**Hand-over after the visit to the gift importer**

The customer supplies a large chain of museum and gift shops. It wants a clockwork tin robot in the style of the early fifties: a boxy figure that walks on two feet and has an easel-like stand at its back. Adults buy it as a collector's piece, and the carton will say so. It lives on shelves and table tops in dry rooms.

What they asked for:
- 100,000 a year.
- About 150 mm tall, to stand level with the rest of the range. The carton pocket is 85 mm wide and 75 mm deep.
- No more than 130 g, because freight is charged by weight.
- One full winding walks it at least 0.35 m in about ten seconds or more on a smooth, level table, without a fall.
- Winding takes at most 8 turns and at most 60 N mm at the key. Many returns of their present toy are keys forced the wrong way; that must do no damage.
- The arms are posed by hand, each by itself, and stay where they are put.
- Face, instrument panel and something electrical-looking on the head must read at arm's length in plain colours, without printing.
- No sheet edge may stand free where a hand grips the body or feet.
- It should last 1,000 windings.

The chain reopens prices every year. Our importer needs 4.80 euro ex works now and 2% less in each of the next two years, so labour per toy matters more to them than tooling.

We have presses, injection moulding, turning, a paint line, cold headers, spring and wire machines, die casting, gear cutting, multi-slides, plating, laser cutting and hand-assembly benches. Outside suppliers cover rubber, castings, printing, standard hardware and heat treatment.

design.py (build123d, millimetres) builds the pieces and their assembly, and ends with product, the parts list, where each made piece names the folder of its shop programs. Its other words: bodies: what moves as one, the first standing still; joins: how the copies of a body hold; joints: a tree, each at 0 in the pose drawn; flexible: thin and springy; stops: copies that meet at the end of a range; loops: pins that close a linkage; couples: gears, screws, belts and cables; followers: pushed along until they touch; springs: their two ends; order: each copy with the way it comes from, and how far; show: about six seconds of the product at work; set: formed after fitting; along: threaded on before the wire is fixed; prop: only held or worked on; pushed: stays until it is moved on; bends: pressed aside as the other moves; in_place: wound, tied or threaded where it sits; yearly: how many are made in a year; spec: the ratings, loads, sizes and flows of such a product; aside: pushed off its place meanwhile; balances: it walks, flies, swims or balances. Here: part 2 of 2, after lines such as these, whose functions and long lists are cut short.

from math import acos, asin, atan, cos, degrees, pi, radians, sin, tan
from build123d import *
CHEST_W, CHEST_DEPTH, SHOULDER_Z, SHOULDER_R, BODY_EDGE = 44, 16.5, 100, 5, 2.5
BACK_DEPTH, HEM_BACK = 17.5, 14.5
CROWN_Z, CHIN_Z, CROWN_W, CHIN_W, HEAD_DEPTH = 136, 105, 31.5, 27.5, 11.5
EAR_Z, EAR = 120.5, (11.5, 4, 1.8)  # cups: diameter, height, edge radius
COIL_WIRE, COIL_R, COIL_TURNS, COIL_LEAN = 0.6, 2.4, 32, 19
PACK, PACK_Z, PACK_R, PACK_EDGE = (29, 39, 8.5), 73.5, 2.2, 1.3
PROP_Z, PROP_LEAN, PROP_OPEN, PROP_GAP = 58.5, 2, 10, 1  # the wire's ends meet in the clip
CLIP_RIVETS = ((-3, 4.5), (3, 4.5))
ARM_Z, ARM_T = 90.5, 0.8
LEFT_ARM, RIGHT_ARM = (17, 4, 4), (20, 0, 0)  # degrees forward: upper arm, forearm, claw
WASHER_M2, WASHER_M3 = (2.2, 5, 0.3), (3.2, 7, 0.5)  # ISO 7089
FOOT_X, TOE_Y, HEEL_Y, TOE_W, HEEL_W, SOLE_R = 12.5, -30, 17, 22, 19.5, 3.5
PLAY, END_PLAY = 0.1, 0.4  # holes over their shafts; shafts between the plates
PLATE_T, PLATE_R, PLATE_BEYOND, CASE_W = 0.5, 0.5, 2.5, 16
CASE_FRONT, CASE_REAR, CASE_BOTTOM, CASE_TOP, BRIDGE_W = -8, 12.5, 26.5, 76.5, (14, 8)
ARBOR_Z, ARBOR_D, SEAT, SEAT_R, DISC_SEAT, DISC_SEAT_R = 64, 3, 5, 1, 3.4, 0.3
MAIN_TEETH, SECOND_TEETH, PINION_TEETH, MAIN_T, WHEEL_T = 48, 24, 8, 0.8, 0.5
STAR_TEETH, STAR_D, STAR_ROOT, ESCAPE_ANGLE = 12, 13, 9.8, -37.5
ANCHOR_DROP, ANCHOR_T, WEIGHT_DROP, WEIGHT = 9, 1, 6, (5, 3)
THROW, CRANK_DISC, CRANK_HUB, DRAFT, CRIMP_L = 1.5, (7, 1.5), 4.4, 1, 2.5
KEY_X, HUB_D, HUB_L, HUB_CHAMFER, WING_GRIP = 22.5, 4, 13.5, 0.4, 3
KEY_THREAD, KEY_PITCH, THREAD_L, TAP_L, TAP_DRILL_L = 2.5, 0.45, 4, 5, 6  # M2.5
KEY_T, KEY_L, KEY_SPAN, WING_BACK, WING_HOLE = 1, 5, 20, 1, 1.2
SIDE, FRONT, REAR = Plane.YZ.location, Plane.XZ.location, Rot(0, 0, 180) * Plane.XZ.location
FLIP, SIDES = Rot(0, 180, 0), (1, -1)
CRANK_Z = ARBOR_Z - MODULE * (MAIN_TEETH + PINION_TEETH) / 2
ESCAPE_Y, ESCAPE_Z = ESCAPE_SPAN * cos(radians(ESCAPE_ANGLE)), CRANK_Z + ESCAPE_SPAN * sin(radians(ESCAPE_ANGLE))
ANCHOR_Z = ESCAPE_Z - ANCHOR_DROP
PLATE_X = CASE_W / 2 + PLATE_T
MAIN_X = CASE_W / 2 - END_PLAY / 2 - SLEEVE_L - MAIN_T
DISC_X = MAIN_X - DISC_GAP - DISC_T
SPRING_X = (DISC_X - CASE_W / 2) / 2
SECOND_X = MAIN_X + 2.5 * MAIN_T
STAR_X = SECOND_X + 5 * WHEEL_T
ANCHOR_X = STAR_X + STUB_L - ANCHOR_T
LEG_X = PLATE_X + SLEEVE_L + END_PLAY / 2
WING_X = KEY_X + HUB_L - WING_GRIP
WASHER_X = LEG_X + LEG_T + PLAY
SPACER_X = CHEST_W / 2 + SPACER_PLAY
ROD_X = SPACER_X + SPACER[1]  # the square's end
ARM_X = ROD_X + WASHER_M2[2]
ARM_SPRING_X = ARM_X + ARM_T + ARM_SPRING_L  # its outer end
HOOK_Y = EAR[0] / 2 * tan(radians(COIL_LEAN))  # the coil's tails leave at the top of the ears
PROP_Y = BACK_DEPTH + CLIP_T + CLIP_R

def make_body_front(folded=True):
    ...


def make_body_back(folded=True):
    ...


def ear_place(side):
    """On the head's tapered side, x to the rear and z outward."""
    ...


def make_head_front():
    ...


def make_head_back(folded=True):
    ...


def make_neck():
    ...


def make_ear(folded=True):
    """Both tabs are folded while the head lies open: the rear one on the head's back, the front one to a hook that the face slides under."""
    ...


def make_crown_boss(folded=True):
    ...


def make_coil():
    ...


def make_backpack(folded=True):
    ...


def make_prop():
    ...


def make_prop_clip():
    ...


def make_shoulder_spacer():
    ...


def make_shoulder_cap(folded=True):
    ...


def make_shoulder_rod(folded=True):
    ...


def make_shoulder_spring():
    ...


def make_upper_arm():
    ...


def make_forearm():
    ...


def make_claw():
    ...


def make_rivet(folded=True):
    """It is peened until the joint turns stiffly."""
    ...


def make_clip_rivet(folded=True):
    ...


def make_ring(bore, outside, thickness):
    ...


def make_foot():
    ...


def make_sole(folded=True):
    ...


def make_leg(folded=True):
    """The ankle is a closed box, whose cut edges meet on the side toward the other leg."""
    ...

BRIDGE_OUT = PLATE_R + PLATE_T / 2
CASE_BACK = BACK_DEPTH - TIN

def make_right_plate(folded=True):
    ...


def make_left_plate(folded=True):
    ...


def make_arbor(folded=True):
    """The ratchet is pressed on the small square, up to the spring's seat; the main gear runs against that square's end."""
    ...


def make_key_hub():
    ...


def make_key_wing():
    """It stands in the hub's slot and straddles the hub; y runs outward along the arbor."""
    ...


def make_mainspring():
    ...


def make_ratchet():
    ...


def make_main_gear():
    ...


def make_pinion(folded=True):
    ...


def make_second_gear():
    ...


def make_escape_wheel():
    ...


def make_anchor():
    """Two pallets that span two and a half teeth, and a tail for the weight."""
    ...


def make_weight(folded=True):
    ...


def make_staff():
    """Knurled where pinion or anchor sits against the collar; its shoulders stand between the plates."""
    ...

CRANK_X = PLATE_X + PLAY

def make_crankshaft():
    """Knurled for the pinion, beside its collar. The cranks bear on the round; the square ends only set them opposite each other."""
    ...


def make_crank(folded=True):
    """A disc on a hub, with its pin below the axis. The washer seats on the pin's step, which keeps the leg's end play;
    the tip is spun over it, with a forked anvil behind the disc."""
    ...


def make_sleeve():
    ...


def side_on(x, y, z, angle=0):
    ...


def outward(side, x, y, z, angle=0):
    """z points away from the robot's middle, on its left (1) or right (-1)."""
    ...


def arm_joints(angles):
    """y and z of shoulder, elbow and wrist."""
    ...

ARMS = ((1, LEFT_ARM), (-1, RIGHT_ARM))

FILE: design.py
def link_place(side, angles, k):
    return outward(side, ARM_X + k * ARM_T, *arm_joints(angles)[k], -angles[k])


if __name__ == "__main__":
    ear, spacer, cap, clip_rivet = make_ear(), make_shoulder_spacer(), make_shoulder_cap(), make_clip_rivet()
    upper_arm, forearm, claw, rivet = make_upper_arm(), make_forearm(), make_claw(), make_rivet()
    foot, sole, leg = make_foot(), make_sole(), make_leg()
    crank, pinion, staff, sleeve = make_crank(), make_pinion(), make_staff(), make_sleeve()
    arm_spring, small_washer, large_washer = make_shoulder_spring(), make_ring(*WASHER_M2), make_ring(*WASHER_M3)
    crank_turn = 180 / PINION_TEETH
    escape_turn = ESCAPE_ANGLE + 2.5 * 360 / PINION_TEETH
    assembly = Compound(children=[
        REAR * make_body_back(),  # Body back-1
        FRONT * make_body_front(),  # Body front-1
        FRONT * make_head_front(),  # Head front-1
        REAR * make_head_back(),  # Head back-1
        Pos(0, 0, SHOULDER_Z) * make_neck(),  # Neck-1
        Pos(0, 0, CROWN_Z) * make_crown_boss(),  # Crown boss-1
        Pos(0, HOOK_Y, EAR_Z) * Rot(COIL_LEAN, 0, 0) * make_coil(),  # Coil-1
        *[ear_place(side) * ear for side in SIDES],  # Ear
        Pos(0, BACK_DEPTH, PACK_Z) * REAR * make_backpack(),  # Backpack-1
        Pos(0, PROP_Y, PROP_Z) * Rot(PROP_LEAN, 0, 0) * FRONT * make_prop(),  # Prop-1
        Pos(0, BACK_DEPTH, PROP_Z) * REAR * make_prop_clip(),  # Prop clip-1
        *[Pos(x, CASE_BACK, PROP_Z + z) * FRONT * clip_rivet for x, z in CLIP_RIVETS],  # Clip rivet
        side_on(0, 0, ARM_Z) * make_shoulder_rod(),  # Shoulder rod-1
        *[outward(side, SPACER_X, 0, ARM_Z) * spacer for side in SIDES],  # Shoulder spacer
        *[link_place(side, angles, 0) * upper_arm for side, angles in ARMS],  # Upper arm
        *[link_place(side, angles, 0) * Pos(0, 0, ARM_T) * cap for side, angles in ARMS],  # Shoulder cap
        *[link_place(side, angles, 1) * forearm for side, angles in ARMS],  # Forearm
        *[link_place(side, angles, 2) * claw for side, angles in ARMS],  # Claw
        *[link_place(side, angles, k) * Pos(0, 0, ARM_T) * rivet for side, angles in ARMS for k in (1, 2)],  # Rivet
        *[outward(side, ARM_X + ARM_T, 0, ARM_Z) * arm_spring for side in SIDES],  # Shoulder spring
        side_on(-PLATE_X, 0, 0) * make_right_plate(),  # Right plate-1
        side_on(CASE_W / 2, 0, 0) * make_left_plate(),  # Left plate-1
        side_on(0, 0, ARBOR_Z) * make_arbor(),  # Arbor-1
        outward(-1, KEY_X, 0, ARBOR_Z, 90) * make_key_hub(),  # Key hub-1
        Plane((-WING_X, KEY_T / 2, ARBOR_Z), x_dir=(0, 0, 1), z_dir=(0, -1, 0)).location * make_key_wing(),  # Key wing-1
        side_on(SPRING_X, 0, ARBOR_Z) * make_mainspring(),  # Mainspring-1
        side_on(DISC_X, 0, ARBOR_Z) * make_ratchet(),  # Ratchet-1
        side_on(MAIN_X, 0, ARBOR_Z) * make_main_gear(),  # Main gear-1
        side_on(0, 0, CRANK_Z) * make_crankshaft(),  # Crankshaft-1
        *[outward(side, CRANK_X, 0, CRANK_Z, 90 - side * 90) * crank for side in SIDES],  # Crank
        side_on(SECOND_X, 0, CRANK_Z, crank_turn) * pinion,  # Pinion-1
        side_on(SECOND_X, 0, CRANK_Z, crank_turn) * make_second_gear(),  # Second gear-1
        side_on(STAR_X, ESCAPE_Y, ESCAPE_Z, escape_turn) * pinion,  # Pinion-2
        side_on(STAR_X, ESCAPE_Y, ESCAPE_Z, escape_turn) * make_escape_wheel(),  # Escape wheel-1
        *[side_on(0, ESCAPE_Y, z) * staff for z in (ESCAPE_Z, ANCHOR_Z)],  # Staff
        side_on(ANCHOR_X, ESCAPE_Y, ANCHOR_Z) * make_anchor(),  # Anchor-1
        side_on(ANCHOR_X, ESCAPE_Y, ANCHOR_Z - WEIGHT_DROP) * make_weight(),  # Weight-1
        *[outward(side, PLATE_X + PLAY, 0, ARBOR_Z) * sleeve for side in SIDES],  # Sleeve
        side_on(MAIN_X + MAIN_T + PLAY, 0, ARBOR_Z) * sleeve,  # Sleeve-3
        *[outward(side, LEG_X, 0, CRANK_Z - side * THROW) * leg for side in SIDES],  # Leg
        *[Pos(side * FOOT_X, 0, THROW - side * THROW) * foot for side in SIDES],  # Foot
        *[Pos(side * FOOT_X, 0, THROW - side * THROW) * sole for side in SIDES],  # Sole
        *[outward(side, WASHER_X, 0, CRANK_Z - side * THROW) * small_washer for side in SIDES],  # Washer M2
        *[outward(side, x, 0, ARM_Z) * small_washer for x in (ROD_X, ARM_SPRING_X) for side in SIDES],  # Washer M2
        *[outward(side, WASHER_X, 0, ARBOR_Z) * large_washer for side in SIDES],  # Washer M3
    ])

BLUE, GREY, RED, BLACK = "#4f8fb0 paint", "#8fa9b3 paint", "#c2332f paint", "#1d1f24 paint"
STEEL, WIRE = "steel DC01", "cold-heading steel C10C"
MADE = {
    "Body back": (STEEL, BLUE), "Body front": (STEEL, BLUE), "Head front": (STEEL, GREY), "Head back": (STEEL, GREY), "Neck": (STEEL, RED),
    "Crown boss": (WIRE, "zinc steel"), "Coil": ("spring steel", "blackened steel"), "Ear": (STEEL, RED), "Backpack": (STEEL, BLACK),
    "Prop": (WIRE, "zinc steel"), "Prop clip": ("spring steel", "blackened steel"), "Clip rivet": (WIRE, "zinc steel"),
    "Shoulder rod": (WIRE, "zinc steel"), "Shoulder spacer": (STEEL, BLUE), "Shoulder spring": ("spring steel", "blackened steel"),
    "Shoulder cap": (STEEL, RED), "Upper arm": (STEEL, "zinc steel"), "Forearm": (STEEL, "zinc steel"), "Claw": (STEEL, RED),
    "Right plate": (STEEL, "steel"), "Left plate": (STEEL, "steel"), "Arbor": (WIRE, "steel"), "Key hub": (WIRE, "zinc steel"), "Key wing": (STEEL, "zinc steel"),
    "Mainspring": ("spring steel", "blackened steel"), "Ratchet": ("spring steel", "blackened steel"), "Main gear": (STEEL, "steel"),
    "Crankshaft": (WIRE, "steel"), "Crank": ("zinc", "zinc"), "Pinion": ("brass C260", "brass"), "Second gear": (STEEL, "steel"), "Escape wheel": (STEEL, "steel"),
    "Staff": (WIRE, "steel"), "Anchor": (STEEL, "steel"), "Weight": (WIRE, "steel"),
    "Rivet": (WIRE, "zinc steel"), "Sleeve": ("brass C260", "brass"), "Leg": (STEEL, "zinc steel"), "Foot": (STEEL, BLUE), "Sole": (STEEL, RED),
}

SET = ["Body front", "Body back", "Head back", "Crown boss", "Ear", "Backpack", "Clip rivet", "Shoulder rod", "Shoulder cap", "Rivet",
       "Right plate", "Left plate", "Arbor", "Crank", "Pinion", "Weight", "Leg", "Sole"]
SPRINGY = ["Coil", "Prop clip", "Mainspring", "Ratchet"]
THREADS = {name: [{"male": male, "d": KEY_THREAD, "pitch": KEY_PITCH, "from": [0, 0, start], "to": [0, 0, end]}]
           for name, male, start, end in (("Arbor", True, -KEY_X - THREAD_L, -KEY_X - KEY_PITCH), ("Key hub", False, 0, TAP_L))}
X, LEFT, RIGHT, UP, DOWN, AHEAD, BEHIND = [1, 0, 0], [1, 0, 0], [-1, 0, 0], [0, 0, 1], [0, 0, -1], [0, -1, 0], [0, 1, 0]
HANDS = (("left", 1, 1, LEFT_ARM), ("right", 2, -1, RIGHT_ARM))  # name, number of its copies, side, pose
ARM_HIGH = {"right shoulder": -150}  # the right elbow and wrist fold right round only away from the key's shank
RIGHT_SWING = [-325, 1]  # from the key's shank round to the key's shank
ELBOW_FOLD, ANCHOR_SWING, PROP_SHUT = 150, 13, -PROP_LEAN - 1.4  # shut, the prop lies against the waist
KEY_TURN = 360 * MAIN_TEETH * SECOND_TEETH / PINION_TEETH**2  # of the escape wheel, for one turn of the key


def hinge(name, on, moves, at, **more):
    return {"name": name, "type": "hinge", "on": on, "moves": moves, "at": list(at), "axis": X, **more}


def put(copies, way=None, travel=20):
    return {"put": copies.split(", "), **({"from": way, "travel": travel} if way else {})}


def arm_hinges(hand, n, side, angles):
    shoulder, elbow, wrist = [(side * (ARM_X + k * ARM_T), y, z) for k, (y, z) in enumerate(arm_joints(angles))]
    bent = angles[1] - angles[0]
    swing, clear = ({"range": RIGHT_SWING}, {"after": ARM_HIGH}) if side < 0 else ({}, {})
    return [
        hinge(f"{hand} shoulder", "frame", f"{hand} upper arm", shoulder, holds_by=[f"Shoulder spring-{n}", f"Upper arm-{n}"], **swing),
        hinge(f"{hand} elbow", f"{hand} upper arm", f"{hand} forearm", elbow, range=[bent - ELBOW_FOLD, bent + ELBOW_FOLD],
              holds_by=[f"Upper arm-{n}", f"Forearm-{n}"], **clear),
        hinge(f"{hand} wrist", f"{hand} forearm", f"{hand} claw", wrist, holds_by=[f"Forearm-{n}", f"Claw-{n}"], **clear),
    ]


product = {
    "name": "Clockwork tin easel-back robot",
    "yearly": 100000,
    "pieces": {
        **{name: {"folder": name.lower().replace(" ", "_"), "material": material, "finish": finish,
                  **({"set": True} if name in SET else {}), **({"flexible": True} if name in SPRINGY else {}),
                  **({"threads": THREADS[name]} if name in THREADS else {})}
           for name, (material, finish) in MADE.items()},
        "Washer M2": {"bought": "ISO7089 M2"},
        "Washer M3": {"bought": "ISO7089 M3"},
    },
    "bodies": {
        "frame": ["Body back-1"],
        "main gear": ["Main gear-1"],
        "arbor": ["Arbor-1", "Key hub-1", "Key wing-1", "Ratchet-1", "Washer M3-1", "Washer M3-2", "Sleeve-1", "Sleeve-2", "Sleeve-3"],
        "crank": ["Crankshaft-1", "Crank-1", "Crank-2", "Pinion-1", "Second gear-1", "Washer M2-1", "Washer M2-2"],
        "escape wheel": ["Staff-1", "Pinion-2", "Escape wheel-1"],
        "anchor": ["Staff-2", "Anchor-1", "Weight-1"],
        "prop": ["Prop-1"],
        **{f"{hand} leg": [f"Leg-{n}", f"Foot-{n}", f"Sole-{n}"] for hand, n, _, _ in HANDS},
        **{f"{hand} upper arm": [f"Upper arm-{n}", f"Shoulder cap-{n}", f"Rivet-{2 * n - 1}"] for hand, n, _, _ in HANDS},
        **{f"{hand} forearm": [f"Forearm-{n}", f"Rivet-{2 * n}"] for hand, n, _, _ in HANDS},
        **{f"{hand} claw": [f"Claw-{n}"] for hand, n, _, _ in HANDS},
    },
    "joins": [
        *[[a, b, "stake"] for a, b in [
            ("Body front-1", "Body back-1"), ("Head back-1", "Head front-1"),
            ("Crown boss-1", "Head front-1"), ("Backpack-1", "Body back-1"), ("Clip rivet-1", "Prop clip-1"), ("Clip rivet-2", "Prop clip-1"),
            ("Right plate-1", "Left plate-1"), ("Right plate-1", "Body back-1"), ("Left plate-1", "Body back-1"),
            ("Pinion-1", "Second gear-1"), ("Pinion-2", "Escape wheel-1"), ("Weight-1", "Anchor-1")]],
        *[[a, b, "stake"] for _, n, _, _ in HANDS for a, b in [
            (f"Ear-{n}", "Head back-1"), (f"Shoulder cap-{n}", f"Upper arm-{n}"), ("Shoulder rod-1", f"Washer M2-{n + 4}"),
            (f"Rivet-{2 * n - 1}", f"Upper arm-{n}"), (f"Rivet-{2 * n}", f"Forearm-{n}"), (f"Leg-{n}", f"Foot-{n}"), (f"Sole-{n}", f"Foot-{n}"),
            ("Arbor-1", f"Washer M3-{n}"), (f"Crank-{n}", f"Washer M2-{n}")]],
        *[[a, b, "press"] for a, b in [
            ("Crank-1", "Crankshaft-1"), ("Crank-2", "Crankshaft-1"), ("Pinion-1", "Crankshaft-1"),
            ("Pinion-2", "Staff-1"), ("Anchor-1", "Staff-2"), ("Ratchet-1", "Arbor-1")]],
        ["Key wing-1", "Key hub-1", "crimp"],  # the hub's prongs are pinched into the wing's hole; the dents aren't drawn
    ],
    "joints": [
        hinge("run", "frame", "main gear", (MAIN_X, 0, ARBOR_Z)),
        hinge("wind", "main gear", "arbor", (MAIN_X, 0, ARBOR_Z), holds_by=["Ratchet-1", "Main gear-1"]),
        hinge("crank", "frame", "crank", (0, 0, CRANK_Z)),
        hinge("escape", "frame", "escape wheel", (0, ESCAPE_Y, ESCAPE_Z), lifted=True),
        hinge("anchor", "frame", "anchor", (0, ESCAPE_Y, ANCHOR_Z), range=[-ANCHOR_SWING, ANCHOR_SWING]),
        *[hinge(f"{hand} leg", "crank", f"{hand} leg", (side * LEG_X, 0, CRANK_Z - side * THROW)) for hand, _, side, _ in HANDS],
        *[joint for hand in HANDS for joint in arm_hinges(*hand)],
        hinge("prop", "frame", "prop", (0, PROP_Y, PROP_Z), range=[PROP_SHUT, PROP_OPEN - PROP_LEAN], holds_by=["Prop clip-1", "Prop-1"]),
    ],
    "stops": [
        {"joint": "prop", "at": PROP_SHUT, "between": ["Prop-1", "Body back-1"]},
        {"joint": "prop", "at": PROP_OPEN - PROP_LEAN, "between": ["Prop-1", "Backpack-1"]},
    ],
    "loops": [{"between": [f"{hand} leg", "arbor"], "type": "slot", "at": [side * LEG_X, 0, ARBOR_Z], "axis": X, "along": UP} for hand, _, side, _ in HANDS],
    "couples": [
        {"follows": "crank", "drive": "escape", "ratio": -PINION_TEETH / SECOND_TEETH, "between": ["Second gear-1", "Pinion-2"]},
        {"follows": "run", "drive": "crank", "ratio": -PINION_TEETH / MAIN_TEETH, "between": ["Main gear-1", "Pinion-1"]},
    ],
    "followers": [{"joint": "anchor", "between": ["Anchor-1", "Escape wheel-1"], "pushed": True}],
    "bends": [["Ratchet-1", "Main gear-1"]],
    "springs": [
        {"copy": "Mainspring-1", "from": ["arbor", [SPRING_X, SEAT / 2, ARBOR_Z]], "to": ["frame", [SPRING_X, BRIDGE_W[1] / 2, CASE_TOP + BRIDGE_OUT]]},
        *[{"copy": f"Shoulder spring-{n}", "from": [f"{hand} upper arm", [side * (ARM_X + ARM_T), 0, ARM_Z]], "to": ["frame", [side * ARM_SPRING_X, 0, ARM_Z]]}
          for hand, n, side, _ in HANDS],
    ],
    "order": [
        {"group": "second wheel", "steps": [put("Second gear-1"), put("Pinion-1", RIGHT, 5)]},
        {"group": "crank", "steps": [put("@second wheel"), put("Crankshaft-1", LEFT, 30)]},
        {"group": "star wheel", "steps": [put("Escape wheel-1"), put("Pinion-2", RIGHT, 5)]},
        {"group": "escape", "steps": [put("Staff-1"), put("@star wheel", RIGHT, 20)]},
        {"group": "anchor", "steps": [put("Anchor-1"), put("Weight-1", RIGHT, 5), put("Staff-2", LEFT, 20)]},
        {"group": "arbor", "steps": [
            put("Arbor-1"), put("Ratchet-1", LEFT, 25), put("Mainspring-1", RIGHT, 30), put("Main gear-1", LEFT, 25), put("Sleeve-3", LEFT, 22)]},
        *[{"group": f"{hand} leg", "steps": [put(f"Foot-{n}"), put(f"Leg-{n}", UP, 6), put(f"Sole-{n}", DOWN, 5)]} for hand, n, _, _ in HANDS],
        {"group": "motor", "steps": [
            put("Right plate-1"), put("@arbor", LEFT, 45), put("@crank", LEFT, 35),
            put("@escape", LEFT, 25), put("@anchor", LEFT, 25), put("Left plate-1", LEFT, 20),
            *[step for hand, n, side, _ in HANDS for step in (
                put(f"Sleeve-{n}, Crank-{n}", [side, 0, 0], 28), put(f"@{hand} leg", [side, 0, 0], 30), put(f"Washer M2-{n}, Washer M3-{n}", [side, 0, 0]))]]},
        {"group": "head", "steps": [
            put("Head back-1"), put("Coil-1", UP, 25), put("Ear-1", LEFT, 8), put("Ear-2", RIGHT, 8), put("Neck-1", AHEAD, 15),
            put("Head front-1", AHEAD, 20), put("Crown boss-1", UP, 5)]},
        *[{"group": f"{hand} arm", "steps": [
            put(f"Upper arm-{n}"), put(f"Forearm-{n}", [side, 0, 0], 5), put(f"Claw-{n}", [side, 0, 0], 5),
            put(f"Rivet-{2 * n - 1}, Rivet-{2 * n}", [side, 0, 0], 6)]} for hand, n, side, _ in HANDS],
        # Both arms go on the rod at the bench; each spacer is slid inward while the cap's tabs are folded behind the arm
        {"group": "shoulders", "steps": [put("Shoulder rod-1"), *[step for hand, n, side, _ in HANDS for step in (
            *[put(copy, [side, 0, 0], 15) for copy in (f"Shoulder spacer-{n}", f"Washer M2-{n + 2}", f"@{hand} arm", f"Shoulder spring-{n}", f"Washer M2-{n + 4}")],
            {**put(f"Shoulder cap-{n}", [side, 0, 0], 10), "aside": {f"Shoulder spacer-{n}": [-side * 20, 0, 0]}})]]},
        {"group": "key", "steps": [put("Key hub-1"), put("Key wing-1", RIGHT, 8)]},
        # The clip's curl is pushed onto one end of the prop; the other end is sprung 6 mm aside and pushed in too
        {"group": "prop", "steps": [put("Prop-1"), {"put": ["Prop clip-1"], "in_place": "threaded"}]},
        put("Body back-1"), put("@prop", BEHIND, 10), put("Clip rivet-1, Clip rivet-2", AHEAD, 25), put("@motor", AHEAD, 45), put("Backpack-1", BEHIND, 12),
        put("@shoulders", AHEAD, 25), put("@head", AHEAD, 30), put("Body front-1", AHEAD, 30), put("@key", RIGHT, 12),
    ],
    "show": [
        {"move": {"prop": PROP_OPEN - PROP_LEAN}, "seconds": 0.5},
        {"move": {"wind": 720}, "seconds": 1.5},
        {"move": {"right shoulder": -70, "left shoulder": -55, "left elbow": -40, "right elbow": -30, "left wrist": -25, "right wrist": -25}, "seconds": 1},
        {"move": {"escape": -KEY_TURN}, "seconds": 3, "steady": True},
    ],
    "balances": True,
    "spec": {"size": [None, None, 150], "grams": 99},  # the mass is an estimate
}
